We want to build a bench ion chromatography system with its own autosampler, for water and food labs that measure dissolved ions all day and over the weekend. They want two separate channels, so that each sample can go through two methods. The user should only have to supply deionised water, with no caustic to mix by hand. Plan on 800 a year. It sits in the middle of the market: price matters, but not more than a steady reading.

It has to fit a bench space 800 mm wide, 650 mm deep and 950 mm high. Keep the whole thing under 100 kg, and two people must be able to carry it in and set it up by hand. Each channel should reach 300 bar and 8 mL/min, with pressure ripple within 2% at about 150 bar. A run takes up to half an hour. Load at least 90 of the usual 1.5 mL vials (11.6 x 32 mm). The columns are 4 x 250 mm in a 9.5 mm body, with a 50 mm guard column, and they need a steady temperature above or below the room's. High-pressure ports must take standard 10-32 coned fittings for 1/16 inch tube. Power is 100 to 240 V through a C14 inlet, and control is by USB. A leak of 1 mL/min has to raise an alarm within ten minutes, and liquid must stay away from the mains parts. Everything that wears out must come out of the front with the system in place.

We're a sheet-metal, machining and moulding shop. The brake is set up for one bend radius, and our slimmest conical cutter is 60 degrees.

**Design reasoning**

**What the brief comes down to**

The hard cases are 300 bar in plastic parts, a smooth flow from a small motor, and water close to mains. I design the pressure parts for 340 bar, which leaves room above the working limit.

**Fitting 100 kg on a bench**

1. *Four modules in two stacks.* A single cabinet of about 80 kg is too much for two people. Four modules in a row would be 1,345 mm wide, and one tower about 1,600 mm high. Two stacks fit: the autosampler on the column compartment at left, the pump on the eluent generator at right. A 12.5 mm gap between them takes the tubes. Each lower case is meant to carry 300 N.

2. *Wet in front, mains behind.* Each case has an upright bulkhead with the liquid parts mainly in front. The supply, board and mains inlet are behind it. Every module has its own 150 W supply, so it can be tested alone.

**Steady flow at 300 bar**

3. *Two pistons in series for each channel.* A single-stroke pump would need 240 mL for half an hour at 8 mL/min. With a 30 mm bore that is a 340 mm stroke and 21 kN. Instead, a 3.175 mm sapphire piston with a 4 mm stroke moves 31.7 µL a turn, so 8 mL/min takes 253 rpm. A second piston with half the stroke delivers while the first refills. This needs two check valves, where two pistons in parallel need four.

4. *Eccentrics, not cam profiles.* Ball bearings on round eccentrics push hardened tappets, and the shaft needs only round grinding. Thrust is 7.92 mm² x 34 MPa = 269 N; I allow 330 N to cover seal friction. With 26 N from the return spring at mid-stroke, torque is 356 N x 2 mm = 0.71 N m, against 1 N m from the NEMA 23 motor.

5. *A damper for the dead centres.* Both pistons stop together twice a turn. That leaves about 0.21 of each 15.8 µL half-turn, or 3.3 µL, to even out. Squeezing the 0.1 mL or so of water in the first head to 150 bar takes about 0.7 µL more. A damper of 1.5 µL a bar turns the 4 µL into 2.7 bar, which is 1.8% at 150 bar. The motor can also hurry through the dead centres.

6. *Heads of PPS-GF40.* Steel heads could shed metal ions into the eluent. Each head is 40 mm across, with a spigot that centres it in the housing behind. Two M5 screws hold it from the front.

**Eluent from water alone**

7. *An electrolytic pod for each channel.* Current drives potassium ions through a membrane stack into the water, so nobody mixes caustic. The stack holds 340 bar against a vented reservoir. A block with 0.7 mm channels backs it, so its shear is 34 x 0.7 / (4 x 4) = 1.5 MPa. Across the bolt's open 6 mm bore it would be about 13 MPa.

**Ninety vials and one needle**

8. *A carousel with one cross rail.* A square tray takes less room but needs a second guided axis. A carousel turns directly on its motor's shaft. Three lift-off racks hold 36 vials each, in rings of 84, 101 and 118 mm radius. One lead screw moves the carriage to a ring, and another lowers the needle through 56 mm.

**Columns at a steady temperature**

9. *Two zones.* A shelf parts the columns and injection valves below from the suppressors and cells above. Each zone has a 40 W thermoelectric unit, because a plain heater can't go below room temperature. With its end fittings a column is 274 mm long and a guard 74 mm. End to end, 26 mm apart, they take 374 mm of the frame's 410 mm opening.

10. *Flaps for the wide compartment.* One side-hinged door would sweep 450 mm over the bench. Two flaps, about 158 and 119 mm high, open down and up to 85 degrees. The narrow modules have side-hinged doors that open to 110 degrees.

**Finding a leak early**

11. *Trays that fall to a sensor.* Each sensed tray slopes 2 degrees to a sump 22 mm wide. The sensor's tip stands 1 mm above the sump's floor, so 330 mm² x 1 mm = 0.33 mL wets it. The drain's standpipe is 4.5 mm high, so the alarm comes before the liquid drains away. In the pump, generator and column compartment, rubber lips lead drips from the bulkhead over the tray rims.

**Making it at 800 a year**

- *Cases and brackets:* 1.5 mm steel, laser-cut and bent to one 1.5 mm radius. Cases are powder-coated, apart from their rear panels; these and most hidden brackets are galvanised sheet. M3 screws pass through 3.8 mm holes, which take up bend errors.
- *Doors, fascias and status strips:* moulded PC-ABS with 2.5 to 3 mm walls, draft and cored bosses. Bowed fronts in sheet would need forming and welding on every set.
- *Trays and vial racks:* moulded PP, which stands the dilute acids and alkalis.
- *Drive blocks, motor flanges and carriage:* aluminium, sawn or turned, then bored. Bearing seats need close bores.
- *Camshafts:* 42CrMo4, turned and ground. *Tappets:* 420 stainless, hardened and ground.
- *Heads, pods and cells:* PPS-GF40, turned or milled, then drilled. Passages stay short because the drills are fine.
- *Bought:* motors, lead screws, rail, bearings, pistons, seals, check valves, dampers, injection valves, columns, suppressors, syringe, thermoelectric units, hinges, supplies and sensors.

**Order of assembly**

1. Fit feet, earth stud, board and supply to each chassis, then the rear panel with its fan and inlet.
2. Set in the trays with their sensors and push on the drain elbows.
3. Build each pump drive on the bench: bearings, camshaft and coupling into the flange, then into the block, then the motor. Key holes in the flange reach the coupling's clamp screws.
4. Screw the drives to the bulkhead. Add tappets, pistons, springs, wash housings and heads from the front.
5. Dress the other bulkheads and lower all four in. Slide the shelf into the column compartment. Build the carousel, post and needle beam into the sampler.
6. Add the dressed front frames, wire and plumb, then fit covers and test.
7. Stack the modules on site.

**Check against the brief**

- *Space:* met, 692 x 574 x 838 mm in 800 x 650 x 950 mm.
- *Mass:* met on an estimate of 80 kg. That averages 20 kg a module; each is still to be weighed for the two-person lift.
- *Two channels, water only:* met in daily use. The electrolyte bottles on the pods run down and have to be replaced.
- *300 bar and 8 mL/min:* motor torque and speed are met by calculation. The heads, where ports cross the bore, and the pods with their bolts' threads are to be pressure-cycled.
- *Ripple within 2% at 150 bar:* 1.8% calculated, without the give of seals and valves. A motor speed profile to offset this has to be worked out and tested.
- *Vials:* met, 108. The racks take no larger vials.
- *Day and weekend running:* the vials last 108 x 0.5 h = 54 h. Whether the electrolyte and the 250 mL wash bottles last as long has to be worked out.
- *Columns:* size met; temperature control to be tested.
- *Standard ports:* met, with a bought tool. Thread and tube size are right, and the ferrule seats have the standard's 40 degrees. Our slimmest cutter would leave 60, where polymer ferrules seat but steel ones don't. We have to buy a 40 degree cutter and use it for every 10-32 port we make.
- *Power and USB:* met at 100 to 240 V, but each module has its own mains inlet and USB socket, so there are four of each to connect.
- *Leak alarm:* to be tested. I expect 2 to 3 mL to cling to the tray first, so about three minutes at 1 mL/min. A leak above the shelf crosses two trays and takes about six.
- *Liquid away from mains:* missed at the carousel. A vial spilled there drips onto the case floor, outside the sampler's trays. Another tray, with a drain and a leak sensor, has to go under the carousel before release. How it passes round the motor stand, which way it falls and where its drain leaves the case have to be worked out.
- *Front access:* partly missed. Columns unclip, traps and suppressors have thumb screws, and pods and pump seals come out with tools. The seal wash pump, whose hose wears, has ears with thumb screws in front, like the traps. Screwed on from behind the bulkhead, it would come out only with the case open. That still holds for the vacuum degasser with its pump, the proportioning valves, the pulse dampers, the syringe valve and the thermoelectric units with their fans, which wear too. They need fixings that undo from the front, and the room for these has to be worked out. The syringe valve, behind the upper fascia, and the case fans, on the rear panels, need a way forward too.
- *Price:* not costed; parts and labour have to be priced before release.

The model doesn't have the tray under the carousel yet, nor its drain and leak sensor. It also still has the vacuum degasser, proportioning valves, pulse dampers and thermoelectric units screwed on from behind, and no way out to the front for the syringe valve and case fans.

Two more points stay open. The lead screw drives find zero against stops, without sensors; repeated starts must show that the needle still meets vials and port. The glass in the PPS may also bleed ions into strong hydroxide, so blank runs must show whether an unfilled grade is needed.

design.py (build123d, millimetres) builds the pieces and their assembly, and ends with product, the parts list, where each made piece names the folder of its shop programs. Its other words: bodies: what moves as one, the first standing still; joins: how the copies of a body hold; joints: a tree, each at 0 in the pose drawn; stops: copies that meet at the end of a range; couples: gears, screws, belts and cables; followers: pushed along until they touch; springs: their two ends; cables: drawn only; order: each copy with the way it comes from, and how far; show: about six seconds of the product at work; carries: the load of its use; yearly: how many are made in a year; spec: the ratings, loads, sizes and flows of such a product. Part 1 of 4:

FILE: design.py
"""Ion chromatography system: eluent generator, dual pump, detector compartment and autosampler."""
import math
from functools import cache
from typing import NamedTuple

from build123d import *

UP, DOWN, FRONT, BACK, RIGHT, LEFT = Rot(0, 0, 0), Rot(180, 0, 0), Rot(90, 0, 0), Rot(-90, 0, 0), Rot(0, 90, 0), Rot(0, -90, 0)
CUT, KEEP = Mode.SUBTRACT, Mode.INTERSECT
ON_BASE = (Align.CENTER, Align.CENTER, Align.MIN)
SIDES = (-1, 1)


def at(x=0, y=0, z=0, facing=UP):
    return Pos(x, y, z) * facing


def within(frames, places):
    return [frame * place for frame in frames for place in places]


def square(pitch, z=0, facing=UP):
    return [at(i * pitch / 2, j * pitch / 2, z, facing) for i in SIDES for j in SIDES]


def diagonal(pitch, z=0, facing=UP):
    return square(pitch, z, facing)[::3]


# ---- Cases. A module's origin is the middle of its lower front edge.
class Case(NamedTuple):
    width: float
    height: float
    bulkhead: float  # its distance from the front
    foot_x: float
    front_screws: tuple
    tube_y: float  # of the tubes' hole in the wall that faces the other stack


NARROW = Case(225, 396, 115, 92, (35, 112, 181, 306), 38)
WIDE = Case(450, 400, 190, 189, (40, 85, 350), 38)
OPEN = Case(445, 345, 340, 189, (50, 295), 110)
DEPTH = 520
SHEET, BEND, FLANGE, INSET, CLEAR = 1.5, 1.5, 22, 12, 3.8  # an M3 screw's clearance takes up the error of a bend
FOOT, FOOT_Y, GROMMET = 16, (35, 475), 20
GENERATOR = Pos(350, 10, FOOT)
PUMP = GENERATOR * Pos(0, 0, NARROW.height + FOOT)
DETECTOR = Pos(0, 4, FOOT)
SAMPLER = DETECTOR * Pos(0, 0, WIDE.height + FOOT)
MODULES, CASES = (GENERATOR, PUMP, DETECTOR, SAMPLER), (NARROW, NARROW, WIDE, OPEN)
TUBE_Z, TUBE_SLOT = 60, 6
WIRE_HOLE = (-82, 50)  # in each bulkhead, from its middle and its top

# ---- Electrics, placed alike in all modules
BOARD, BOARD_T, STANDOFF = (100, 120), 1.6, 8
BOARD_AT = Pos(-50, DEPTH - 2.5 - BOARD[1] / 2, STANDOFF)
BOARD_HOLES = [at(i * (BOARD[0] / 2 - 5), j * (BOARD[1] / 2 - 5)) for i in SIDES for j in SIDES]
PLUGS = {"usb": (-15, 47.5), "power": (28, 53), "fan": (12, 54), "keys": (-44, 30), **{f"motor{k}": (-30 + 20 * k, -54) for k in range(4)},
         **{f"out{k}": (44, 36 - 11 * k) for k in range(2, 6)}, **{f"sense{k}": (-45, 10 - 20 * k) for k in range(2)}, "leak": (-45, 44), **{f"aux{k}": (10 + 20 * k, -54) for k in range(2)}}
SUPPLY, SUPPLY_AT, SUPPLY_PITCH = (97, 159, 30), Pos(57, 425, SHEET), 78
SUPPLY_SCREWS = [at(0, s * SUPPLY_PITCH / 2, -SHEET, DOWN) for s in SIDES]
FAN, FAN_PITCH, FAN_AT = 80, 71.5, at(0, DEPTH - SHEET, 250, FRONT)
FAN_SCREWS = diagonal(FAN_PITCH, -SHEET, DOWN)
INLET, INLET_AT = (47, 27.5), at(60, DEPTH, 90, BACK)  # IEC 60320 C14 with switch and fuse
EARTH_AT, BOND_XY = at(15, DEPTH, 90, FRONT), (-70, 375)

# ---- Mouldings. They are built with y up the module and z toward the user.
WALL, DRAFT, BOW, SEAM = 3, 1, 1800, 1.8
DOOR_DEPTH, DOOR_CROWN = 36, 156
PANEL_DEPTH, PANEL_CROWN, BAR_Z, SEAM_Z = 30, 140, 159, 279.5
FASCIA_DEPTH, BAY_LOW, BAY_HIGH, BAY_LEFT = 20, 92, 230, -187
TOP_SLOTS, BAY_TAB = (186, 198), (140, 174, 213)
DETECTOR_BOSSES = [(s * 195, y) for s in SIDES for y in (300, 365)]
UPPER_BOSSES, LOWER_BOSSES = ([(s * 195, y) for s in SIDES for y in rows] for rows in ((245, 310), (35, 78)))
HANDLE, HANDLE_SCOOP, HANDLE_EDGE = (51, 24, 79, 79), (46, 20, 74, 74), (36, 240)  # half width, depth, lengths; edge and its radius
GRIP, GRIP_SCOOP, GRIP_EDGE, GRIP_Z, GRIP_END = (52, 13, 34, 34), (50, 14, 60, 15), (5, 270), 37, 19.5
HANDLE_AT = at(-NARROW.width / 2, DOOR_CROWN, DOOR_DEPTH - 1.5)
BADGE, BADGE_DROP, PLATE = (22.5, 60), 46, (53, 24, 2)
BAR, BAR_DEPTH, BAR_SCREW = (158, 13.5), 34, 65
BAR_SCREWS = [at(s * BAR_SCREW, 0, BAR_DEPTH - 4) for s in SIDES]


class Strip(NamedTuple):
    half: float  # half its length
    depth: float
    y: float
    seat: float
    keys: tuple
    lamps: tuple
    board: float  # half the board's length
    posts: tuple


STRIP_HALF, STRIP_WALL, KEY, KEY_ROOM, KEY_LEAD = 13.5, 2.5, 7.5, 7.5, (0, -5)
GENERATOR_STRIP = Strip(85, 23, NARROW.height, 0, (50,), ((-54, 0), (-44, 0), (-14, 5), (20, 5)), 59, (-20.5, 41.5))
PUMP_STRIP = GENERATOR_STRIP._replace(keys=(-33, -8, 8, 33, 50), lamps=((-54, 0), (-44, 0), *((x, 6) for x in (-25, -16, 16, 25))))
DETECTOR_STRIP = Strip(156, 12, 396, 9, (14, 55, 107), ((-116, 0), (-98, 0), *((x, 5) for x in (-30, -15, 25, 41, 66, 80))), 122, (-80, 34, 92))
SAMPLER_STRIP = DETECTOR_STRIP._replace(y=330, seat=FASCIA_DEPTH - 2, keys=(107,), lamps=((-116, 0), (-98, 0), (-65, 0), (66, 0)))
STRIPS = (GENERATOR_STRIP, PUMP_STRIP, DETECTOR_STRIP, SAMPLER_STRIP)

# ---- Hinges and catches
DOOR_OPEN, FLAP_OPEN, MAGNET = 110, 85, (8, 3)
DOOR_AXIS = 5
DOOR_HINGES = [at(NARROW.width / 2 - 3, -DOOR_AXIS, z) for z in (55, 345)]
DOOR_FOOT_SCREWS = [at(-14, DOOR_AXIS + SHEET, s * 5, BACK) for s in SIDES]
DOOR_LEAF_SCREWS = [at(x, -1, z, BACK) for x, z in ((-14, -13), (-14, 13), (-34, 0))]
FLAP_AXIS, FLAP_EDGE = 18, 10
LOWER_HINGES = [at(s * 150, -FLAP_AXIS, FLAP_EDGE) for s in SIDES]
UPPER_HINGES = [at(s * 150, -FLAP_AXIS, SEAM_Z - SEAM / 2 - FLAP_EDGE, Rot(0, 180, 0)) for s in SIDES]
FLAP_FOOT_SCREWS = [at(s * 18, FLAP_AXIS + SHEET, 0, BACK) for s in SIDES]
FLAP_LEAF_SCREWS = [at(x, 5, z, BACK) for x, z in ((-9, 16), (9, 16), (0, 32))]
SILL, SILL_SCREWS = 200, [at(s * x, INSET + 1, 0, DOWN) for s in SIDES for x in (125, 175)]  # half the flange that ties the lower hinges to the floor
DOOR_MAGNET, UPPER_MAGNET, LOWER_MAGNET = (-98, 290), (200, BAR_Z + 14), (200, BAR_Z - 14)

# ---- Wet side
# Coned port for 1/16 inch tube: 10-32 UNF thread, core hole, ferrule seat, and a flat-bottomed pilot that stops the tube
TUBE, PORT, PORT_PITCH, PORT_DEPTH, PORT_CORE, PORT_PILOT, PASSAGE, CAPILLARY = 1.6, 4.83, 0.794, 5, (4.1, 6.5), 11, 1, 0.5
CONE, CONE_ANGLE = 4, 40  # the standard seat; it takes a bought cutter, as our slimmest has 60 degrees
CONE_L = CONE / 2 / math.tan(math.radians(CONE_ANGLE / 2))
BARB = (5, 0.8, 7)  # M5 hole for a hose barb
UNIT_SCREWS = [at(s * 10, 0, -SHEET, DOWN) for s in SIDES]
EAR, EAR_SCREWS = (16, 82, 3), [at(0, s * 33) for s in SIDES]  # what the user changes is held from the front, by thumb screws
COOLER, COOLER_SCREWS = (100, 70), [at(s * 58, 0, -SHEET, DOWN) for s in SIDES]


TRAY_WALL, SPOUT, SPOUT_DROP, SENSOR_H, BOTTLE, BOTTLE_SEAT = 2.5, (8, 5), 9, 8, (70, 84), 3.5
# A tray's floor falls 2 degrees to a sump. There a leak wets the sensor's probe before it spills into the standpipe beside it
FALL, SUMP, SUMP_PITCH, STANDPIPE, PROBE_X, PROBE_GAP = math.tan(math.radians(2)), (22, 5), 10, 4.5, 11, 1
SUMP_HOLE = SUMP[0] + 2 * TRAY_WALL + 1
LIP = [(0, -5), (1, -5), (1, 2.6), (8, 0.3), (8, 1.3), (0, 4)]  # a drip lip's section: out from the wall, and up from the tray's rim


class Tray(NamedTuple):
    """A drip tray, built rim down, with y toward the user. Its sump hangs below what it stands on."""
    size: tuple
    rim: Location
    sump: tuple
    lip: float = 0  # the length of the drip lip over it
    bottle: tuple = ()
    spout_end: float = -SPOUT_DROP


NARROW_TRAY = Tray((212, 111, 18), at(0, 58, SHEET + 18, DOWN), (5, -30), 204, (50, 16))
DETECTOR_TRAY = Tray((436, 182, 15), at(0, 97, SHEET + 25, DOWN), (0, -23), 420)
SAMPLER_TRAY = Tray((82, 200, 20), at(177, 106, SHEET + 20, DOWN), (-12, -4), bottle=(0, 61))
SYRINGE_TRAY = Tray((80, 37, 15), at(-140, 21.5, SHEET + 15, DOWN), (-15, 0), 72)
TRAYS, TRAY_MODULES = (NARROW_TRAY, NARROW_TRAY, DETECTOR_TRAY, SAMPLER_TRAY, SYRINGE_TRAY), (0, 1, 2, 3, 3)


def on_bulkhead(case, *spots):
    return [at(x, case.bulkhead, z, FRONT) for x, z in spots]


# Pump drive: its origin lies on the block's front face, at the motor end
PUMP_Z = (115, 275)
DRIVES = [Pos(0, NARROW.bulkhead + SHEET, z) for z in PUMP_Z]
MIXERS, GAUGES = on_bulkhead(NARROW, *((65, z - 20) for z in PUMP_Z)), on_bulkhead(NARROW, *((50, z + 45) for z in PUMP_Z))
DAMPERS, (WASH_PUMP, VACUUM) = on_bulkhead(NARROW, (-70, 195), (22, PUMP_Z[1])), on_bulkhead(NARROW, (25, 200), (45, 358))  # all clear of the check valves' axes
BLOCK, CAM_Y, CHAMBER, REGISTER = (92, 90, 60), 60, 35, 36
HEAD_X, THROWS = (-20, -64), (2, -1)
JOURNAL, ROLLER = (10, 26, 8), (17, 30, 7)  # bearings 6000 and 6903
JOURNAL_X, CAM_BODY, TIGHT, END_PLAY = (-12, -84), 25, 0.01, 0.3
FIXED_SEAT, SLIDING_SEAT, SEAT_LEAD, SHOULDER_BORE = JOURNAL[1] - TIGHT, JOURNAL[1] + TIGHT, 1, 22  # K7 in the flange, H7 in the block
NEMA23, NEMA23_PILOT, MOTOR_SHAFT = 47.14, 38.1, 6.35  # NEMA 23 face
MOTOR_FLANGE, COUPLING, CAM_STUB = (76, 32), (19, 1, 23), (8, 9)  # coupling: diameter and ends
CAM_AT = at(0, CAM_Y, 0, RIGHT)
CLAMP_OFFSET = 6.5  # the hubs' M2.5 clamp screws pass beside the shafts; a key hole on each side serves hubs of either hand
KEY_HOLES = [at(-MOTOR_FLANGE[0] / 2, s * CLAMP_OFFSET, z, LEFT) for s in SIDES for z in (COUPLING[1] + 4, COUPLING[2] - 4)]
TAPPET, TAPPET_L, PISTON, COLLAR = 14, 22, 3.175, 2
HEAD, HEAD_L, WASH_L, SEAL, PORT_Z, SEAT_Z = 40, 50, 12, (8, 3), 14, 20
CUP, WASH_ROOM, BACKUP_BORE, HEAD_WASHER = (36, 10), (6, 10), 3.3, 1.2
RETAINER_SCREWS, RETAINER_SINK = [Rot(0, 0, a) * at(13, 0, 0) for a in (45, 225)], 3.5
SPOT_FACE, SPOT_FACES = (8, 0.5), [at(0, -HEAD / 2, 5.5, FRONT), at(0, HEAD / 2, 5.5, BACK)]  # flats for the barbs' sealing rings
WASH_PORTS = within(SPOT_FACES, [Pos(0, 0, -SPOT_FACE[1])])
HEAD_AXES = [at(x, 0, 0, FRONT) for x in HEAD_X]
HEAD_BOLTS = [at(s * 13, 0, 0) for s in SIDES]
HEAD_PORTS = [at(0, -HEAD / 2, PORT_Z, FRONT), at(0, HEAD / 2, PORT_Z, BACK)]
WASTE_TURN = 45
WASTE_PORT = Rot(0, 0, -WASTE_TURN) * at(0, -HEAD / 2, SEAT_Z + 2, FRONT)
BLOCK_SCREWS = [at(x, 0, s * 23, FRONT) for x in (-42, -85) for s in SIDES]
TAPPET_Z = ROLLER[1] / 2 - CAM_Y
SPRING, SPRING_WIRE, SPRING_FREE, SPIGOT, SHIM = 12.5, 1.2, 26, 3, (13, 7, 1)  # the shim seats the spring and keeps the wash seal in
SPRING_SEAT = -SPIGOT - SHIM[2]
SPRING_L = SPRING_SEAT - TAPPET_Z - TAPPET_L - COLLAR
KNOB_BORE, KNOB_GROOVE, KNOB_RELIEF, KNOB_THREAD = (7, 22, 20), (5.4, 4.5, 5.8), (8.6, 31, 33), (10, 1, 10.5, 31)

# Eluent generator
POD, POD_H, POD_SHELF, GASKET, RESERVOIR_H = 45, 66, 140, 1.2, 140  # the gasket as squeezed
PODS = [Pos(s * 50, 62, POD_SHELF) for s in SIDES]
POD_SCREWS, POD_PORTS = [at(0, s * 17, 0, DOWN) for s in SIDES], [at(-POD / 2, 0, 11.5, LEFT), at(POD / 2, 0, 11.5, RIGHT)]
POD_FLOOR, POD_LEDGE, STACK, POD_THREADS = 10, 13, 4, ((16, 1.5, 22), (32, 1.5, 55))  # threads: diameter, pitch, lower end
BACKING, CHANNEL, CHANNEL_PITCH = (14.45, 5), 0.7, 1.3  # the block behind the membranes, and its channels for the electrolyte
CHANNELS = [at(CHANNEL_PITCH * (i + j / 2), CHANNEL_PITCH * j * math.sin(math.pi / 3), BACKING[1]) for i in range(-2, 3) for j in range(-2, 3) if abs(i + j) < 3]
POD_SHELF_SCREWS = [at(x, NARROW.bulkhead + SHEET, POD_SHELF - 18, BACK) for x in (-85, 0, 85)]
TRAPS, DEGASSERS = on_bulkhead(NARROW, (-70, 65), (25, 65)), on_bulkhead(NARROW, (-25, 65), (70, 65))

# Detector compartment
SHELF_Z, SHELF_SCREWS, PAD = 172, (50, 160), (380, 150, 10)
SHELF_HOLES, PAD_HOLE = [at(s * 203, 90, SHELF_Z) for s in SIDES], (36, 36, 15)  # the trays' sumps hang in the pads' holes
SHELF_TRAY = Tray((436, 84, 15), at(0, 146, SHELF_Z + 15, DOWN), (0, 26), spout_end=SHELF_Z - 20)  # a hose drains it into the tray below
PADS = [Pos(0, 105, z) for z in (SHEET, SHELF_Z - SHEET - PAD[2], WIDE.height - SHEET - PAD[2])]
SIDE_PAD, BACK_PAD, PAD_WINDOW = (140, 135, 10), (400, 160, 10), (130, 76, 29)  # window: size, and its place above the middle
SIDE_PADS, BACK_PAD_AT = [at(s * (WIDE.width / 2 - 2 * SHEET), 120, 97, (RIGHT, LEFT)[s > 0]) for s in SIDES], at(0, WIDE.bulkhead + SHEET + BACK_PAD[2], 86, FRONT)
INJECTORS, SUPPRESSORS, CELLS = (on_bulkhead(WIDE, (-x, z), (x, z)) for x, z in ((140, 112), (140, 235), (40, 230)))
COOLERS = on_bulkhead(WIDE, (0, 115), (0, 320))
COLUMNS, GUARDS = (on_bulkhead(WIDE, (x, 38), (x, 60)) for x in (-55, 145))
CLIPS = within(COLUMNS, [Pos(s * 90, 0) for s in SIDES]) + GUARDS
COLUMN, COLUMN_Z = 9.5, 14
CELL, CELL_AXIS, CELL_WEB, CELL_THREAD = (30, 22, 30), 14, 1, (6, 1, 8.5)  # it holds 1.7 uL between the tubes' ends
CELL_SCREWS, CELL_TOP = [at(s * 10) for s in SIDES], Pos(0, 0, CELL[2])
CELL_ENDS = [at(0, -CELL[1] / 2, CELL_AXIS, FRONT), at(0, CELL[1] / 2, CELL_AXIS, BACK)]
ELECTRODE_AT, ELECTRODE_L, ELECTRODE_RELIEF, ELECTRODE_PILOT = Pos(0, 0, (CELL_WEB - CELL[1]) / 2), 19.5, (4.6, 10, 11.6), 15.8
CONTACT_AT = Pos(0, 0, ELECTRODE_L - 3.5)

# ---- Sampler
DECK_AT, DECK_R, DECK_H, DECK_MOUTH = Pos(-22, 170, SHEET), 151, 122, 132
DECK_BOX, DECK_WINDOW, DECK_WEDGE = (54, 154, -142, -50), (67, 136, 115), (9, 34, 12)
DECK_SCREWS = [Rot(0, 0, a) * at(DECK_R + 7, 0, WALL) for a in (45, 135, 225)]
STAND, CAROUSEL_SHAFT = (100, 70, 66), 8
NEMA17, PILOT = 31, 22  # NEMA 17 face
STAND_SCREWS = [at(s * (STAND[0] / 2 + 14), 0, -SHEET, DOWN) for s in SIDES]
HUB_AT, HUB, HUB_NECK, HUB_H, HUB_T, DISC_T, DISC_R = DECK_AT * Pos(0, 0, 86.5), 44, 23, 18, 8, 2, 128
HUB_SCREWS, HUB_SET_SCREW = [Rot(0, 0, a) * at(16, 0, 0) for a in (60, 180, 300)], at(HUB_NECK / 2, 0, -10, RIGHT)
VIAL_RINGS, VIAL = {118: 14, 101: 12, 84: 10}, (11.6, 32)  # radius: places in each rack; 1.5 mL vials
RACK_R, RACK_FLOOR, RACK_GRIP, POCKET = (36, 127), 2, (62, 40, 26), (11.9, 15.2, 18)  # pocket: bore, outside, depth
RACKS, RACK_PINS = [Rot(0, 0, 120 * k - 45) for k in range(3)], [Rot(0, 0, s * 40) * Pos(50, 0) for s in SIDES]
POCKETS = [Rot(0, 0, 120 * (k + 0.5) / count - 60) * Pos(radius, 0, RACK_FLOOR) for radius, count in VIAL_RINGS.items() for k in range(count)]
VIALS = within([HUB_AT * RACKS[0]], POCKETS[6:10])
BEAM_Y, BEAM_Z, RAIL_Z, RAIL_ENDS, RAIL_HOLES = 235, (236, 316), 243, (-60, 195), (-40, 35, 85, 185)
RAIL_SCREWS = [at(x, BEAM_Y - 3.5, RAIL_Z, FRONT) for x in RAIL_HOLES]
CARRIAGE_AT, CARRIAGE, CARRIAGE_T = Pos(139, BEAM_Y - 13, 267), (66, 65, 40), 9  # origin: middle of its upper rear edge
CARRIAGE_SCREWS = within([at(0, -CARRIAGE_T, RAIL_Z - CARRIAGE_AT.position.Z, FRONT)], square(20))  # MGN12H block
X_TRAVEL, NEEDLE_TRAVEL, SYRINGE_TRAVEL = (-100, 4), (-44, 12), (-6, 24)
LEAD_X, LEAD_Z, NEMA11 = (8, 1.25, 180), (6, 1, 115), 23  # diameter, pitch, length; NEMA 11 face
NUT_AT, NUT, NUT_AXIS = Pos(-21, -12, 0), (20, 22, 20), 12
NUT_SCREWS = [at(0, s * 7.5, NUT[2]) for s in SIDES]
MOUNT_X = CARRIAGE_AT.position.X - CARRIAGE[0] / 2 + X_TRAVEL[0] - SHEET
X_MOTOR_AT = at(MOUNT_X, (CARRIAGE_AT * NUT_AT).position.Y, CARRIAGE_AT.position.Z + NUT_AXIS, RIGHT)
MOUNT_SCREWS = [at(MOUNT_X + 22, BEAM_Y - SHEET, X_MOTOR_AT.position.Z + s * 12, FRONT) for s in SIDES]
ROD, ROD_L, SLIDER_BORE, NEEDLE_FOOT = 6, 119, 6.03, (16, 4)
BUSH_BORE, BUSH_THREAD, BUSH_RELIEF = 1.8, (6, 1), (4.6, -1.6, 0)  # the needle never leaves the bush in the foot
NEEDLE_XY, NEEDLE_ROD, NEEDLE_LEAD = (21, -52), (-23, -52), (15, -38)  # from the carriage
NEEDLE_SLIDER, NEEDLE_SLIDER_AT = (-31, 29, -60, -30, 25), Pos(0, 0, -CARRIAGE_T - NEEDLE_TRAVEL[1] - 25)
POST_Y, POST_X, POST_Z, POST_SLOT = 140, 185, (60, 236), (201, 177, 16, 104)
POST_SCREWS = [at(OPEN.width / 2, POST_Y + INSET, z, RIGHT) for z in (75, 215)]
WASH_AT, WASH_BLOCK, WASH_STEP = Pos(130, POST_Y + SHEET, 87), (78, 40, 35), (20, 41, 17)  # step: its ends and its height
WASH_SCREWS = [at(POST_SLOT[0] - WASH_AT.position.X, 0, z, FRONT) for z in (17, 29)]
INLET_PORT_AT = Pos((CARRIAGE_AT * Pos(*NEEDLE_XY)).position - WASH_AT.position) * Pos(0, 0, WASH_AT.position.Z + WASH_STEP[2] - CARRIAGE_AT.position.Z)
# Wash liquid from the needle rises round it in the well, spills into the basin and runs down the drain
WELL, BASIN = (4, 30), (16, 4)
WELL_AT, BASIN_AT, WELL_DRAIN = (at(WASH_STEP[0] / 2, INLET_PORT_AT.position.Y - y, WASH_BLOCK[2]) for y in (0, 4.5, 9))
WELL_OUTLET = WELL_DRAIN * at(0, 0, -WASH_BLOCK[2], DOWN)
INLET_STUD, INLET_H, INLET_RELIEF, INLET_PILOT, NEEDLE_DEPTH = (10, 1, 28), 16, (8.6, -2, 0), 13.5, 13
NEEDLE_BORE, GLAND = 1.7, (5.8, 1.6, 3.3)  # the needle seal's pocket: diameter, floor, top
GUIDE_THREAD, GUIDE_RELIEF, GUIDE_MOUTH = (8, 1, 10.5), (6.6, 11.4, 13), (5, 6)
HOUSING_X, HOUSING_DEPTH, HOUSING_Z, SIGHT = (-171, -76), 80, (138, 240), (18, 144, 234)
BRACKET_Z, HOUSING_KNOB = (240.5, 320), at(HOUSING_X[0], 22, 152, LEFT)  # the housing drops and comes off forward
HOUSING_SCREWS = [at(x, 0, 300, FRONT) for x in (HOUSING_X[0] + INSET, HOUSING_X[1] - INSET)]
SYRINGE_AT, SYRINGE_ROD, SYRINGE_LEAD = Pos(-137, 18, 141), (0, 44), (0, 26)

SYRINGE_SLIDER, SYRINGE_ARM, SYRINGE_SLIDER_AT = (-8, 8, -8, 52, 40), (14, 20), Pos(0, 0, -SYRINGE_TRAVEL[0])  # arm: where it ends, and its height
SYRINGE_TOP, SYRINGE_SCREWS = Pos(0, 0, ROD_L + SHEET), [at(HOUSING_X[0], y, 249, LEFT) for y in (20, 60)]
SYRINGE_TIP = (6.35, 0, 6, 0.907)  # 1/4-28 UNF, its ends and pitch
TRAY_X, TRAY_Z, TRAY_ENDS, TRAY_DEPTH = (-70, 136), (209, 219, 260), (-49, 84), 25

TRAY_SCREWS = [at(x, OPEN.bulkhead - SHEET, TRAY_Z[2] + INSET, FRONT) for x in (-50, 116)]
SLEEVE, SLEEVE_HOLES, DECK_NOTCH = 9, [at(x, OPEN.bulkhead, 110, FRONT) for x in (-12, -38)], 70

# Turned outlines, as (diameter, z) from the lower end
TAPPET_SHAPE = [(TAPPET - 1, 0), (TAPPET - 0.05, 0.5), (TAPPET - 0.05, TAPPET_L - 0.5), (TAPPET - 1, TAPPET_L)]
PISTON_SHAPE = [(4, 0), (4, 0.5), (SPRING, 0.5), (SPRING, COLLAR), (8, COLLAR), (8, 10), (PISTON, 10), (PISTON, 45)]  # the spring keeps it on the tappet, free to find the seal's axis
WASH_SHAPE = [(TAPPET - 0.05, -SPIGOT), (TAPPET - 0.05, 0), (HEAD, 0), (HEAD, WASH_L + CUP[1] - 0.5)]
HEAD_SHAPE = [(CUP[0] - 1, 0), (CUP[0] - 0.05, 0.8), (CUP[0] - 0.05, CUP[1]), (HEAD, CUP[1]), (HEAD, HEAD_L - 1), (HEAD - 2, HEAD_L)]
FLANGE_SHAPE = [(REGISTER - 1, JOURNAL_X[0]), (REGISTER - 0.05, JOURNAL_X[0] + 0.5), (REGISTER - 0.05, 0), (MOTOR_FLANGE[0], 0), MOTOR_FLANGE]
KNOB_SHAPE = [(2, 0), (2, 1), (4, 3), (6.9, 3), (6.9, 10), (9, 10), (10, 10.5), (10, 33), (16, 33), (16, 43)]
BOLT_SHAPE, BOLT_KEY = [(14, 0), (14, 3), (15.6, 3), (16, 3.2), (16, 30)], 6
ELECTRODE_SHAPE = [(4.8, 0), (4.8, 2.4), (6, 3), (6, ELECTRODE_RELIEF[2]), (10, ELECTRODE_RELIEF[2]), (10, ELECTRODE_L)]
HUB_SHAPE = [(HUB_NECK, -HUB_H), (HUB_NECK, 0), (HUB, 0), (HUB, HUB_T)]
BUSH_SHAPE = [(4.8, -10), (6, -9.4), (6, 0), (10, 0), (10, 13)]
INLET_SHAPE = [(8.5, -INLET_STUD[2]), (10, 0.75 - INLET_STUD[2]), (10, 0), (18, 0), (18, INLET_H)]
GUIDE_SHAPE = [(6.8, 0), (6.8, 2.5), (8, 3.1), (8, 13), (10, 13), (10, 20)]


def sides(case, y, heights):
    return [at(s * case.width / 2, y, z, RIGHT if s > 0 else LEFT) for s in SIDES for z in heights]


def case_screws(case):
    """All screws that go through a case's side walls."""
    rows = (50, case.height - 50)
    places = sides(case, INSET, case.front_screws) + sides(case, case.bulkhead + INSET, rows) + sides(case, DEPTH - INSET, rows)
    for y in (80, DEPTH - 100):
        places += [at(-case.width / 2, y, INSET, LEFT), at(case.width / 2, y, case.height - INSET, RIGHT)]
    if case is WIDE:
        places += [p for y in SHELF_SCREWS for p in sides(case, y, [SHELF_Z - INSET])]
    if case is OPEN:
        places += sides(case, BEAM_Y + INSET, (BEAM_Z[0] + 15, BEAM_Z[1] - 15)) + POST_SCREWS
    return sorted(places, key=lambda p: p.position.X)


def tube_hole(case):
    return at(-case.width / 2, case.tube_y, TUBE_Z, LEFT) if case is NARROW else at(case.width / 2, case.tube_y, TUBE_Z, RIGHT)


def wire_hole(case):
    return at(WIRE_HOLE[0], case.bulkhead, case.height - WIRE_HOLE[1], FRONT)


def earths(case):
    """Studs in the rear panel, the chassis and the cover. The coat is masked round them, and round the screws that bond the other panels."""
    return [EARTH_AT, at(*BOND_XY), at(*BOND_XY, case.height, DOWN)]


def in_tray(tray, spot, height=0):
    """A place in a tray, upright, at a height over the sump's edge."""
    return tray.rim * at(*spot, tray.size[2] - TRAY_WALL - height, DOWN)


def floor_depth(tray, x, y):
    """How far a tray's floor lies below its rim."""
    return tray.size[2] - TRAY_WALL - FALL * (math.dist((x, y), tray.sump) - SUMP[0] / 2)


def spout_xy(tray): return tray.sump[0] - SUMP_PITCH / 2, tray.sump[1]
def sensor_xy(tray): return tray.sump[0] + SUMP_PITCH / 2 + PROBE_X, tray.sump[1]
def sensor_at(tray): return in_tray(tray, sensor_xy(tray), SENSOR_H) * Rot(0, 0, 180)
def lip_at(case, tray): return at(0, case.bulkhead, tray.rim.position.Z, Rot(0, 0, 180))


def drain_at(tray):
    x, y, _ = in_tray(tray, spout_xy(tray)).position
    return Pos(x, y, tray.spout_end)


def rise(depth, crown, y):
    """How far a bowed front stands out at the height y."""
    return depth - BOW + math.sqrt(BOW ** 2 - (y - crown) ** 2)


def badge_at(strip):
    y = strip.y - BADGE_DROP
    if strip is SAMPLER_STRIP:
        return Pos(0, y, FASCIA_DEPTH - 0.6)
    depth, crown = (PANEL_DEPTH, PANEL_CROWN) if strip is DETECTOR_STRIP else (DOOR_DEPTH, DOOR_CROWN)
    return Pos(0, y, rise(depth, crown, y)) * Rot(-math.degrees(math.asin((y - crown) / BOW)), 0, 0) * Pos(0, 0, -0.6)


def grip_at(side):
    y = BAR_Z + side * GRIP_Z
    return Pos(0, y, rise(PANEL_DEPTH, PANEL_CROWN, y) - 1) * Rot(0, 0, 90 - side * 90)


def strip_at(strip):
    return FRONT * Pos(0, strip.y, strip.seat)


def key_board_at(strip):
    return Pos(0, 0, strip.depth - KEY_ROOM - BOARD_T)


def strip_screws(strip):
    return [at(s * (strip.board + 7), 0, -WALL if strip.seat else -SHEET, DOWN) for s in SIDES]


def fascia_screws(bosses):
    return [at(x, SHEET, z, BACK) for x, z in bosses]


# ---- Features, for use inside BuildPart
def block(x0, x1, y0, y1, z0, z1, mode=Mode.ADD):
    with Locations((min(x0, x1), min(y0, y1), min(z0, z1))):
        Box(abs(x1 - x0), abs(y1 - y0), abs(z1 - z0), align=Align.MIN, mode=mode)


def rod(d, z0, z1, place=UP, mode=Mode.ADD):
    with Locations(place * Pos(0, 0, z0)):
        Cylinder(d / 2, z1 - z0, align=ON_BASE, mode=mode)


def holes(places, d, depth=8):
    with Locations(*within(places, [DOWN])):
        Cylinder(d / 2, depth, align=ON_BASE, mode=CUT)


def drilled(places, d, depth):
    holes(places, d, depth)
    with Locations(*within(places, [at(0, 0, -depth, DOWN)])):
        Cone(d / 2, 0, 0.3 * d, align=ON_BASE, mode=CUT)


def tapped(places, d, pitch, depth):
    drilled(places, round(d - pitch, 1), depth + 3 * pitch)
    holes(places, d, depth)


def ports(places, reach, bore=PASSAGE, pilot=PORT_PILOT):
    for d, depth in ((PORT, PORT_DEPTH), PORT_CORE, (TUBE, pilot), (bore, reach)):
        holes(places, d, depth)
    with Locations(*within(places, [at(0, 0, -PORT_CORE[1], DOWN)])):
        Cone(CONE / 2, 0, CONE_L, align=ON_BASE, mode=CUT)


def tube_slot(case):
    """Tubes are laid into their hole with their fittings on: from the front edge, or down from the sampler's bay."""
    x, y, z = tube_hole(case).position
    if case is OPEN:
        block(x - SHEET, x, y - TUBE_SLOT / 2, y + TUBE_SLOT / 2, z, BAY_LOW, CUT)
    else:
        block(x / 2, x, 0, y, z - TUBE_SLOT / 2, z + TUBE_SLOT / 2, CUT)


def slots(places, length, width, angle=0):
    with BuildSketch(*[Plane(p) for p in places]) as sketch:
        SlotOverall(length, width, rotation=angle)
    extrude(sketch.sketch, -8, mode=CUT)


def window(place, width, height, radius=3):
    with BuildSketch(Plane(place)) as sketch:
        RectangleRounded(width, height, radius)
    extrude(sketch.sketch, -8, mode=CUT)


def turned(outline, mode=Mode.ADD):
    with BuildSketch(Plane.XZ) as sketch:
        with BuildLine():
            Polyline((0, outline[0][1]), *[(d / 2, z) for d, z in outline], (0, outline[-1][1]), close=True)
        make_face()
    revolve(sketch.sketch, Axis.Z, mode=mode)


def groove(d, z0, z1):
    with BuildSketch(Plane.XY.offset(z0)) as sketch:
        Circle(d)
        Circle(d / 2, mode=CUT)
    extrude(sketch.sketch, z1 - z0, mode=CUT)


def folded(plane, length, *corners):
    """Sheet whose middle runs through the corners."""
    with BuildSketch(plane) as sketch:
        with BuildLine():
            FilletPolyline(*corners, radius=BEND + SHEET / 2)
        trace(line_width=SHEET)
    extrude(sketch.sketch, length, plane.z_dir)


def boss(x, y, z0, z1, pilot=2.3, d=6):
    """A cored screw boss from its tip at z0 up to the skin at z1."""
    with Locations((x, y, z0)):
        Cone(d / 2, d / 2 + (z1 + 1 - z0) / 80, z1 + 1 - z0, align=ON_BASE)
    with Locations((x, y, z0)):
        Cone(pilot / 2 + 0.04, pilot / 2 + 0.04 - (z1 + 0.5 - z0) / 100, z1 + 0.5 - z0, align=ON_BASE, mode=CUT)


# ---- Sheet metal
def shell(case):
    """A lip, the floor and the right wall. Turned half round, it is the cover."""
    with BuildPart() as part:
        lip, wall = 1.5 * SHEET - case.width / 2, (case.width - SHEET) / 2
        folded(Plane.XZ.offset(-DEPTH), DEPTH - SHEET, (lip, FLANGE), (lip, SHEET / 2), (wall, SHEET / 2), (wall, case.height))
    return part.part


def chassis(case, *trays):
    with BuildPart() as part:
        add(shell(case))
        holes([p for p in case_screws(case) if p.position.X > 0], CLEAR)
        holes([p for p in case_screws(case) if p.position.Z == INSET], 3)
        holes(within([BOARD_AT], BOARD_HOLES), 4.2, STANDOFF)
        holes(within([SUPPLY_AT], SUPPLY_SCREWS), CLEAR)
        holes([earths(case)[1] * DOWN], 4)
        if case is not NARROW:
            holes([tube_hole(case)], GROMMET)
            tube_slot(case)
        if case is WIDE:
            holes(SILL_SCREWS, CLEAR)
            holes([drain_at(tray) * DOWN for tray in trays], SPOUT[0] + 1, SPOUT_DROP + SHEET)
        else:
            holes([in_tray(tray, tray.sump) for tray in trays], SUMP_HOLE)
        if case is OPEN:
            block(0, case.width, 0, POST_Y, BAY_LOW, BAY_HIGH, CUT)
            holes(within([DECK_AT], DECK_SCREWS), 3)
            holes(within([DECK_AT], STAND_SCREWS), CLEAR)
    return part.part


def cover(case):
    with BuildPart() as part:
        add(Pos(0, 0, case.height) * Rot(0, 180, 0) * shell(case))
        holes([p for p in case_screws(case) if p.position.X < 0], CLEAR)
        holes([p for p in case_screws(case) if p.position.Z == case.height - INSET], 3)
        holes([earths(case)[2] * DOWN], 4)
        if case is NARROW:
            holes([tube_hole(case)], GROMMET)
            tube_slot(case)
    return part.part


def panel(case, y, way=1, span=None):
    """An upright panel with its face at y and two tapped flanges; notched corners clear the lips."""
    x, (z0, z1) = case.width / 2 - 1.5 * SHEET, span or (SHEET, case.height - SHEET)
    face, end = y + way * SHEET / 2, y + way * FLANGE
    with BuildPart() as part:
        folded(Plane.XY.offset(z0), z1 - z0, (-x, end), (-x, face), (x, face), (x, end))
        with Locations(*[(s * case.width / 2, y, z) for s in SIDES for z in (0, case.height)]):
            Box(16, 3 * FLANGE, 2 * FLANGE + 4, mode=CUT)
        holes(case_screws(case), 3)
    return part.part


def front_frame(case, strip):
    with BuildPart() as part:
        add(panel(case, 0))
        if strip.y + STRIP_HALF > case.height:
            add(at(0, SHEET, strip.y, FRONT) * extrude(oval(strip.half, STRIP_HALF), SHEET, mode=Mode.PRIVATE))
        window(at(0, 0, strip.y - 6.5, FRONT), 36, 10)
        if case is not OPEN:
            tube_slot(case)
    return part.part


def rear_panel(case):
    with BuildPart() as part:
        add(panel(case, DEPTH, -1))
        for k in range(-4, 5):
            slots([FAN_AT * at(0, 8 * k, -SHEET, DOWN)], 2 * round(math.sqrt((FAN / 2 - 2) ** 2 - (8 * k) ** 2)), 4)
        slots([at(8 * k, DEPTH, 150, BACK) for k in range(-10, 11)], 40, 4, 90)
        holes(within([FAN_AT], FAN_SCREWS), 5.3)
        holes([EARTH_AT * DOWN], 4)
        window(INLET_AT, *INLET, 0.5)
        window(at(BOARD_AT.position.X + PLUGS["usb"][0], DEPTH, STANDOFF + BOARD_T + 5.5, BACK), 14, 13, 1)
    return part.part


def bulkhead(case):
    with BuildPart() as part:
        add(panel(case, case.bulkhead))
        holes([wire_hole(case)], GROMMET)
    return part.part


def make_narrow_chassis(): return chassis(NARROW, NARROW_TRAY)
def make_detector_chassis(): return chassis(WIDE, DETECTOR_TRAY)
def make_sampler_chassis(): return chassis(OPEN, SAMPLER_TRAY, SYRINGE_TRAY)
def make_narrow_cover(): return cover(NARROW)
def make_detector_cover(): return cover(WIDE)
def make_sampler_cover(): return cover(OPEN)
def make_narrow_rear_panel(): return rear_panel(NARROW)
def make_detector_rear_panel(): return rear_panel(WIDE)
def make_sampler_rear_panel(): return rear_panel(OPEN)
def make_sampler_beam():
    with BuildPart() as part:
        add(panel(OPEN, BEAM_Y, span=BEAM_Z))
        holes(RAIL_SCREWS + MOUNT_SCREWS, 4.2)
    return part.part


def make_narrow_frame():
    with BuildPart() as part:
        add(front_frame(NARROW, PUMP_STRIP))
        window(at(0, 0, NARROW.height / 2, FRONT), NARROW.width - 50, NARROW.height - 52)
        holes(within([strip_at(PUMP_STRIP)], strip_screws(PUMP_STRIP)) + within(DOOR_HINGES, DOOR_FOOT_SCREWS), CLEAR)
    return part.part


def make_detector_frame():
    with BuildPart() as part:
        add(front_frame(WIDE, DETECTOR_STRIP))
        for z0, z1 in ((22, BAR_Z - 22), (BAR_Z + 22, SEAM_Z - 22)):
            window(at(0, 0, (z0 + z1) / 2, FRONT), WIDE.width - 40, z1 - z0)
        bend = 2 * SHEET + BEND
        block(-SILL, SILL, 0, SHEET, 0, bend, CUT)
        for s in SIDES:
            block(s * SILL, s * (SILL + 2), 0, SHEET, 0, bend + SHEET, CUT)
        folded(Plane.YZ.offset(-SILL), 2 * SILL, (FLANGE, 1.5 * SHEET), (SHEET / 2, 1.5 * SHEET), (SHEET / 2, 2 * bend))
        holes(SILL_SCREWS, 3)
        holes(fascia_screws(DETECTOR_BOSSES) + within(LOWER_HINGES + UPPER_HINGES, FLAP_FOOT_SCREWS), CLEAR)
        holes([at(s * BAR_SCREW, 0, BAR_Z, FRONT) for s in SIDES], 5.4)
    return part.part


def make_sampler_frame():
    with BuildPart() as part:
        add(front_frame(OPEN, SAMPLER_STRIP))
        block(BAY_LEFT, OPEN.width, 0, FLANGE, BAY_LOW, BAY_HIGH, CUT)
        block(*BAY_TAB[:2], 0, SHEET, BAY_TAB[2], BAY_HIGH)
        holes(fascia_screws(UPPER_BOSSES + LOWER_BOSSES) + HOUSING_SCREWS, CLEAR)
    return part.part


def make_generator_bulkhead():
    with BuildPart() as part:
        add(bulkhead(NARROW))
        holes(within(TRAPS + DEGASSERS, EAR_SCREWS), 4.2)
        holes(POD_SHELF_SCREWS, CLEAR)
    return part.part


def make_pump_bulkhead():
    with BuildPart() as part:
        add(bulkhead(NARROW))
        holes(within(MIXERS + GAUGES + DAMPERS + [VACUUM], UNIT_SCREWS), CLEAR)
        holes(within([WASH_PUMP], EAR_SCREWS), 4.2)
        holes(within(within(DRIVES, HEAD_AXES), [DOWN]), HEAD + 1)
        holes(within(within(DRIVES, BLOCK_SCREWS), [DOWN]), 4.5)
    return part.part


def make_detector_bulkhead():
    with BuildPart() as part:
        add(bulkhead(WIDE))
        holes(within(INJECTORS + SUPPRESSORS, EAR_SCREWS) + within(CELLS, CELL_SCREWS), 4.2)
        for place in COOLERS:
            window(place, COOLER[0] + 1, COOLER[1] + 1, 1)
        holes(within(COOLERS, COOLER_SCREWS) + CLIPS, CLEAR)
    return part.part


def make_sampler_bulkhead():
    with BuildPart() as part:
        add(bulkhead(OPEN))
        holes(TRAY_SCREWS, 3)
        holes(SLEEVE_HOLES, GROMMET)
    return part.part


def make_pod_shelf():
    y, z = NARROW.bulkhead - SHEET / 2, POD_SHELF - SHEET / 2
    with BuildPart() as part:
        folded(Plane.YZ.offset(-100), 200, (30, z), (y, z), (y, z - 30))
        holes(PODS, 12)
        holes(within(within(PODS, POD_SCREWS), [DOWN]), 4.5)
        holes(POD_SHELF_SCREWS, 3)
    return part.part

def make_detector_shelf():
    x, z = WIDE.width / 2 - 1.5 * SHEET, SHELF_Z - SHEET / 2
    with BuildPart() as part:
        folded(Plane.XZ.offset(-WIDE.bulkhead), WIDE.bulkhead - SHEET, (-x, SHELF_Z - FLANGE), (-x, z), (x, z), (x, SHELF_Z - FLANGE))
        for s in SIDES:
            block(s * (x - 6), s * WIDE.width, 0, FLANGE + 2, 0, SHELF_Z, CUT)
        holes(SHELF_HOLES, GROMMET)
        holes([in_tray(SHELF_TRAY, SHELF_TRAY.sump)], SUMP_HOLE)
        holes(case_screws(WIDE), 3)
    return part.part

def make_post():
    x, y = OPEN.width / 2 - 1.5 * SHEET, POST_Y + SHEET / 2
    with BuildPart() as part:
        folded(Plane.XY.offset(POST_Z[0]), POST_Z[1] - POST_Z[0], (POST_X, y), (x, y), (x, POST_Y + FLANGE))
        slots([at(POST_SLOT[0], POST_Y, POST_SLOT[1], FRONT)], POST_SLOT[3], POST_SLOT[2], 90)
        holes(within(within([WASH_AT], WASH_SCREWS), [DOWN]), CLEAR)
        holes(POST_SCREWS, 3)
    return part.part


def make_motor_stand():
    x, z = STAND[0] / 2, STAND[2] - SHEET / 2
    with BuildPart() as part:
        folded(Plane.XZ.offset(-STAND[1] / 2), STAND[1], (-x - FLANGE, SHEET / 2), (-x, SHEET / 2), (-x, z), (x, z), (x, SHEET / 2), (x + FLANGE, SHEET / 2))
        holes([at(0, 0, STAND[2])], NEMA23_PILOT + 0.5)
        holes(square(NEMA23, STAND[2]), 5.4)
        holes(STAND_SCREWS, 4.2)
    return part.part


def make_motor_mount():
    x, y = MOUNT_X + SHEET / 2, BEAM_Y - SHEET / 2
    with BuildPart() as part:
        folded(Plane.XY.offset(X_MOTOR_AT.position.Z - 21), 42, (x, X_MOTOR_AT.position.Y - 22), (x, y), (x + 30, y))
        holes([X_MOTOR_AT * DOWN], PILOT + 0.5)
        holes(within([X_MOTOR_AT], diagonal(NEMA17, SHEET)) + MOUNT_SCREWS, CLEAR)
    return part.part


def make_cable_tray():
    y, z = OPEN.bulkhead - SHEET / 2, TRAY_Z[2]
    with BuildPart() as part:
        folded(Plane.YZ.offset(TRAY_X[0]), TRAY_X[1] - TRAY_X[0], (y, z + FLANGE), (y, z), (y - TRAY_DEPTH, z), (y - TRAY_DEPTH, TRAY_Z[0]))
        block(*TRAY_ENDS, 0, DEPTH, *TRAY_Z[:2], CUT)
        holes(TRAY_SCREWS, CLEAR)
    return part.part


def syringe_channel(z0, z1):
    x0, x1, y = HOUSING_X[0] + SHEET / 2, HOUSING_X[1] - SHEET / 2, 1.5 * SHEET
    folded(Plane.XY.offset(z0), z1 - z0, (x0, HOUSING_DEPTH), (x0, y), (x1, y), (x1, HOUSING_DEPTH))


def make_syringe_housing():
    with BuildPart() as part:
        syringe_channel(*HOUSING_Z)
        window(at(SYRINGE_AT.position.X, 0, (SIGHT[1] + SIGHT[2]) / 2, FRONT), SIGHT[0], SIGHT[2] - SIGHT[1], 1)
        holes([HOUSING_KNOB], CLEAR)
    return part.part


def make_syringe_bracket():
    with BuildPart() as part:
        syringe_channel(*BRACKET_Z)
        holes(HOUSING_SCREWS, 3)
        holes(SYRINGE_SCREWS, CLEAR)
    return part.part


def make_syringe_frame():
    x, z0, z1 = HOUSING_X[0] + 1.5 * SHEET - SYRINGE_AT.position.X, -SHEET / 2, ROD_L + SHEET / 2
    with BuildPart() as part:
        folded(Plane.XZ.offset(-56), 68, (38, z0), (x, z0), (x, z1), (38, z1))
        holes([SYRINGE_TOP], 9.5)
        holes([at()], 8)  # lets a leak drop into the tray
        holes([SYRINGE_TOP * Pos(*SYRINGE_LEAD)], PILOT + 0.5)
        holes(within([SYRINGE_TOP * Pos(*SYRINGE_LEAD)], diagonal(NEMA11)), 2.9)
        holes(within([SYRINGE_TOP], UNIT_SCREWS + [Pos(*SYRINGE_ROD)]) + [Pos(*SYRINGE_ROD)], CLEAR)
        holes(within([SYRINGE_AT.inverse()], SYRINGE_SCREWS), 3)
        holes([SYRINGE_AT.inverse() * HOUSING_KNOB], 4.2)
    return part.part


def make_needle_foot():
    reach = NEEDLE_XY[0] - NEEDLE_ROD[0]
    with BuildPart() as part:
        with BuildSketch(), Locations((reach / 2, 0)):
            SlotCenterToCenter(reach, NEEDLE_FOOT[0])
        extrude(amount=-NEEDLE_FOOT[1])
        holes([at()], 4)
        holes([at(reach)], BUSH_THREAD[0] + 0.6)
    return part.part


def make_carousel_floor():
    with BuildPart() as part:
        with BuildSketch():
            Circle(DISC_R)
            Circle(HUB_NECK / 2 + 0.1, mode=CUT)
        extrude(amount=-DISC_T)
        holes(HUB_SCREWS, CLEAR)
        holes(within(RACKS, RACK_PINS), 4.2)
    return part.part


def make_name_plate():
    with BuildPart() as part:
        with BuildSketch():
            RectangleRounded(*PLATE[:2], 1)
        extrude(amount=PLATE[2])
    return part.part


def pad(size, opening=None):
    with BuildPart() as part:
        with BuildSketch():
            RectangleRounded(*size[:2], 5)
            if opening:
                with Locations((0, opening[2])):
                    RectangleRounded(*opening[:2], 5, mode=CUT)
        extrude(amount=size[2])
    return part.part


def make_insulation_pad(): return pad(PAD, PAD_HOLE)
def make_side_pad(): return pad(SIDE_PAD)
def make_back_pad(): return pad(BACK_PAD, PAD_WINDOW)


# ---- Mouldings. Each *_form() is the piece's outside, still solid.
def oval(a, b, open_above=False):
    """Two long arcs and two round tips."""
    r = b - 8
    big = ((a - r) ** 2 + b * b - r * r) / (2 * (b - r))
    x, y = (a - r) * big / (big - r), (big - b) * r / (big - r)
    with BuildSketch() as sketch:
        with BuildLine():
            ThreePointArc((-x, -y), (0, -b), (x, -y))
            if open_above:
                RadiusArc((x, -y), (a, 0), -r)
                Polyline((a, 0), (a, 2 * b), (-a, 2 * b), (-a, 0))
                RadiusArc((-a, 0), (-x, -y), -r)
            else:
                ThreePointArc((x, -y), (a, 0), (x, y))
                ThreePointArc((x, y), (0, b), (-x, y))
                ThreePointArc((-x, y), (-a, 0), (-x, -y))
        make_face()
    return sketch.sketch


def pod(a, b, height, taper=DRAFT, open_above=False):
    """An oval, drawn up with draft; a negative taper widens it."""
    less = height * math.tan(math.radians(taper))
    with BuildPart() as part:
        loft([oval(a, b, open_above), Pos(0, 0, height) * oval(a - less, b - less, open_above)], ruled=True)
    return part.part


def egg(half, depth, ahead, behind, grow=0):
    """A round body that reaches depth below z = 0, where it is 2 x half wide and runs ahead and behind along y."""
    radius = (half ** 2 + depth ** 2) / (2 * depth)
    with BuildPart() as part:
        with BuildSketch(Plane.YZ):
            for length, side in ((ahead, Align.MIN), (behind, Align.MAX)):
                a, b = length * radius / half + 1.2 * grow, radius + grow
                add(Ellipse(a, b, mode=Mode.PRIVATE) & Rectangle(a, b, align=(side, Align.MIN), mode=Mode.PRIVATE))
        revolve(axis=Axis.Y)
    return Pos(0, 0, radius - depth) * part.part


def slab(width, y0, y1, depth, crown=None, edge=0):
    """A drafted slab; with a crown, its front is bowed from top to bottom."""
    with BuildPart() as part:
        with BuildSketch(), Locations((0, (y0 + y1) / 2)):
            Rectangle(width, y1 - y0)
        extrude(amount=depth + (1 if crown else 0), taper=DRAFT)
        if crown:
            with Locations((0, crown, depth - BOW)):
                Cylinder(BOW, 2 * width, rotation=(0, 90, 0), mode=KEEP)
        if edge:
            fillet(part.faces().sort_by(Axis.Z)[-1].edges(), edge)
    return part.part


def half_ellipse(a, b):
    with BuildSketch() as sketch:
        Ellipse(a, b)
        Rectangle(2 * a, b, align=(Align.CENTER, Align.MAX), mode=KEEP)
    return sketch.sketch


def badge_seat(strip):
    add(badge_at(strip) * Pos(0, BADGE[1] / 2 + 0.15) * extrude(half_ellipse(BADGE[0] + 0.15, BADGE[1] + 0.3), 2, mode=Mode.PRIVATE), mode=CUT)


def magnet_boss(x, y, skin):
    boss(x, y, 0.3, skin, MAGNET[0] - 1, MAGNET[0] + 3.5)
    rod(MAGNET[0] + 0.1, 0, 0.3 + MAGNET[1], Pos(x, y), CUT)


def hood_outline(hood, edge, place, end=None, play=0):
    with BuildSketch() as sketch:
        Ellipse(hood[0] + play, hood[2] + play)
        with Locations(place):
            Circle(edge[1] - play, mode=CUT)
        if end:
            Rectangle(3 * hood[0], 2 * (end + play), mode=KEEP)
    return sketch.sketch


HANDLE_CUT, GRIP_CUT = Pos(HANDLE_EDGE[0] - HANDLE_EDGE[1], 0), Pos(0, GRIP_EDGE[1] - GRIP_EDGE[0])


def hood_form(hood, edge, place):
    with BuildPart() as part:
        with BuildSketch():
            Ellipse(hood[0], hood[2])
        extrude(amount=hood[1] + 2)
        add(Pos(0, 0, 1) * Rot(0, 180, 0) * egg(*hood), mode=KEEP)
        with Locations(place):
            Cone(edge[1], edge[1] + 1.5, 28, align=ON_BASE, rotation=(0, 0, 135), mode=CUT)
    return part.part


@cache
def door_handle_form(): return hood_form(HANDLE, HANDLE_EDGE, HANDLE_CUT)


def make_door_handle():
    with BuildPart() as part:
        add(door_handle_form())
        add(Pos(0, 0, 1) * Rot(0, 180, 0) * egg(*HANDLE, -WALL), mode=CUT)
    return part.part


@cache
def grip_form():
    with BuildPart() as part:
        add(hood_form(GRIP, GRIP_EDGE, GRIP_CUT))
        add(slab(3 * GRIP[0], -GRIP_END, GRIP_END, 20), mode=KEEP)
    return part.part


def make_grip():
    with BuildPart() as part:
        add(grip_form())
        add(Pos(0, 0, 1) * Rot(0, 180, 0) * egg(*GRIP, -WALL) & slab(3 * GRIP[0], WALL - GRIP_END, GRIP_END, 20), mode=CUT)
    return part.part


def door_hollows(grow):
    add(Pos(0, NARROW.height) * pod(PUMP_STRIP.half + 2 + grow, STRIP_HALF + 1 + grow, DOOR_DEPTH, -DRAFT), mode=CUT)
    add(HANDLE_AT * Pos(0, 0, 1.5) * egg(*HANDLE_SCOOP, grow), mode=CUT)


@cache
def narrow_door_form():
    with BuildPart() as part:
        add(slab(NARROW.width, 0, NARROW.height, DOOR_DEPTH, DOOR_CROWN, 3))
        door_hollows(0)
        add(HANDLE_AT * extrude(hood_outline(HANDLE, HANDLE_EDGE, HANDLE_CUT, play=0.2), 3, mode=Mode.PRIVATE), mode=CUT)
        badge_seat(PUMP_STRIP)
    return part.part


def make_narrow_door():
    with BuildPart() as room:
        add(slab(NARROW.width - 2 * WALL, WALL, NARROW.height - WALL, DOOR_DEPTH - WALL, DOOR_CROWN))
        door_hollows(WALL)
    with BuildPart() as part:
        add(narrow_door_form())
        add(room.part, mode=CUT)
        for hinge in DOOR_HINGES:
            add(Pos(hinge.position.X, hinge.position.Z) * slab(20, -21, 21, DOOR_AXIS + 3.5), mode=CUT)
        block(NARROW.width / 2 - WALL - 2, NARROW.width, 0, NARROW.height, 0, 1.2, CUT)
        for screw in within(DOOR_HINGES, DOOR_LEAF_SCREWS):
            x, y, z = screw.position
            boss(x, z, 2 - y, rise(DOOR_DEPTH - WALL, DOOR_CROWN, z))
        magnet_boss(*DOOR_MAGNET, rise(DOOR_DEPTH - WALL, DOOR_CROWN, DOOR_MAGNET[1]))
    return part.part


FLAP_SPAN = {1: (BAR_Z + SEAM / 2, SEAM_Z - SEAM / 2), -1: (0, BAR_Z - SEAM / 2)}


def flap_hollows(side, grow):
    add(Pos(0, BAR_Z) * pod(BAR[0] + 2 + grow, BAR[1] + 2 + grow, BAR_DEPTH, -DRAFT), mode=CUT)
    add(grip_at(side) * Pos(0, 0, 1) * egg(*GRIP_SCOOP, grow), mode=CUT)


@cache
def flap_form(side):
    with BuildPart() as part:
        add(slab(WIDE.width, *FLAP_SPAN[side], PANEL_DEPTH, PANEL_CROWN, 1.5))
        flap_hollows(side, 0)
        add(grip_at(side) * extrude(hood_outline(GRIP, GRIP_EDGE, GRIP_CUT, GRIP_END, 0.2), 3, mode=Mode.PRIVATE), mode=CUT)
    return part.part


def flap(side, hinges, magnet):
    """A detector door. It has no wall along its hinges, and the corners there are cut back to swing past the frame."""
    (y0, y1), axis = FLAP_SPAN[side], hinges[0].position.Z
    with BuildPart() as room:
        add(slab(WIDE.width - 2 * WALL, y0 + side * WALL, y1 + side * WALL, PANEL_DEPTH - WALL, PANEL_CROWN))
        flap_hollows(side, WALL)
    with BuildPart() as part:
        add(flap_form(side))
        add(room.part, mode=CUT)
        with BuildSketch(Plane.YZ):
            Polygon(*[(axis - side, 0), (axis + side * FLAP_EDGE, 0), (axis + side * FLAP_EDGE, 4)][::side], align=None)
        extrude(amount=WIDE.width, both=True, mode=CUT)
        for screw in within(hinges, FLAP_LEAF_SCREWS):
            x, y, z = screw.position
            boss(x, z, 2 - y, rise(PANEL_DEPTH - WALL, PANEL_CROWN, z))
        magnet_boss(*magnet, rise(PANEL_DEPTH - WALL, PANEL_CROWN, magnet[1]))
    return part.part


def upper_door_form(): return flap_form(1)
def lower_door_form(): return flap_form(-1)
def make_upper_door(): return flap(1, UPPER_HINGES, UPPER_MAGNET)
def make_lower_door(): return flap(-1, LOWER_HINGES, LOWER_MAGNET)


def strip_pocket(strip, grow):
    add(Pos(0, strip.y, strip.seat - grow) * pod(strip.half + 0.5 + grow, STRIP_HALF + 0.5 + grow, 12, -2, True), mode=CUT)
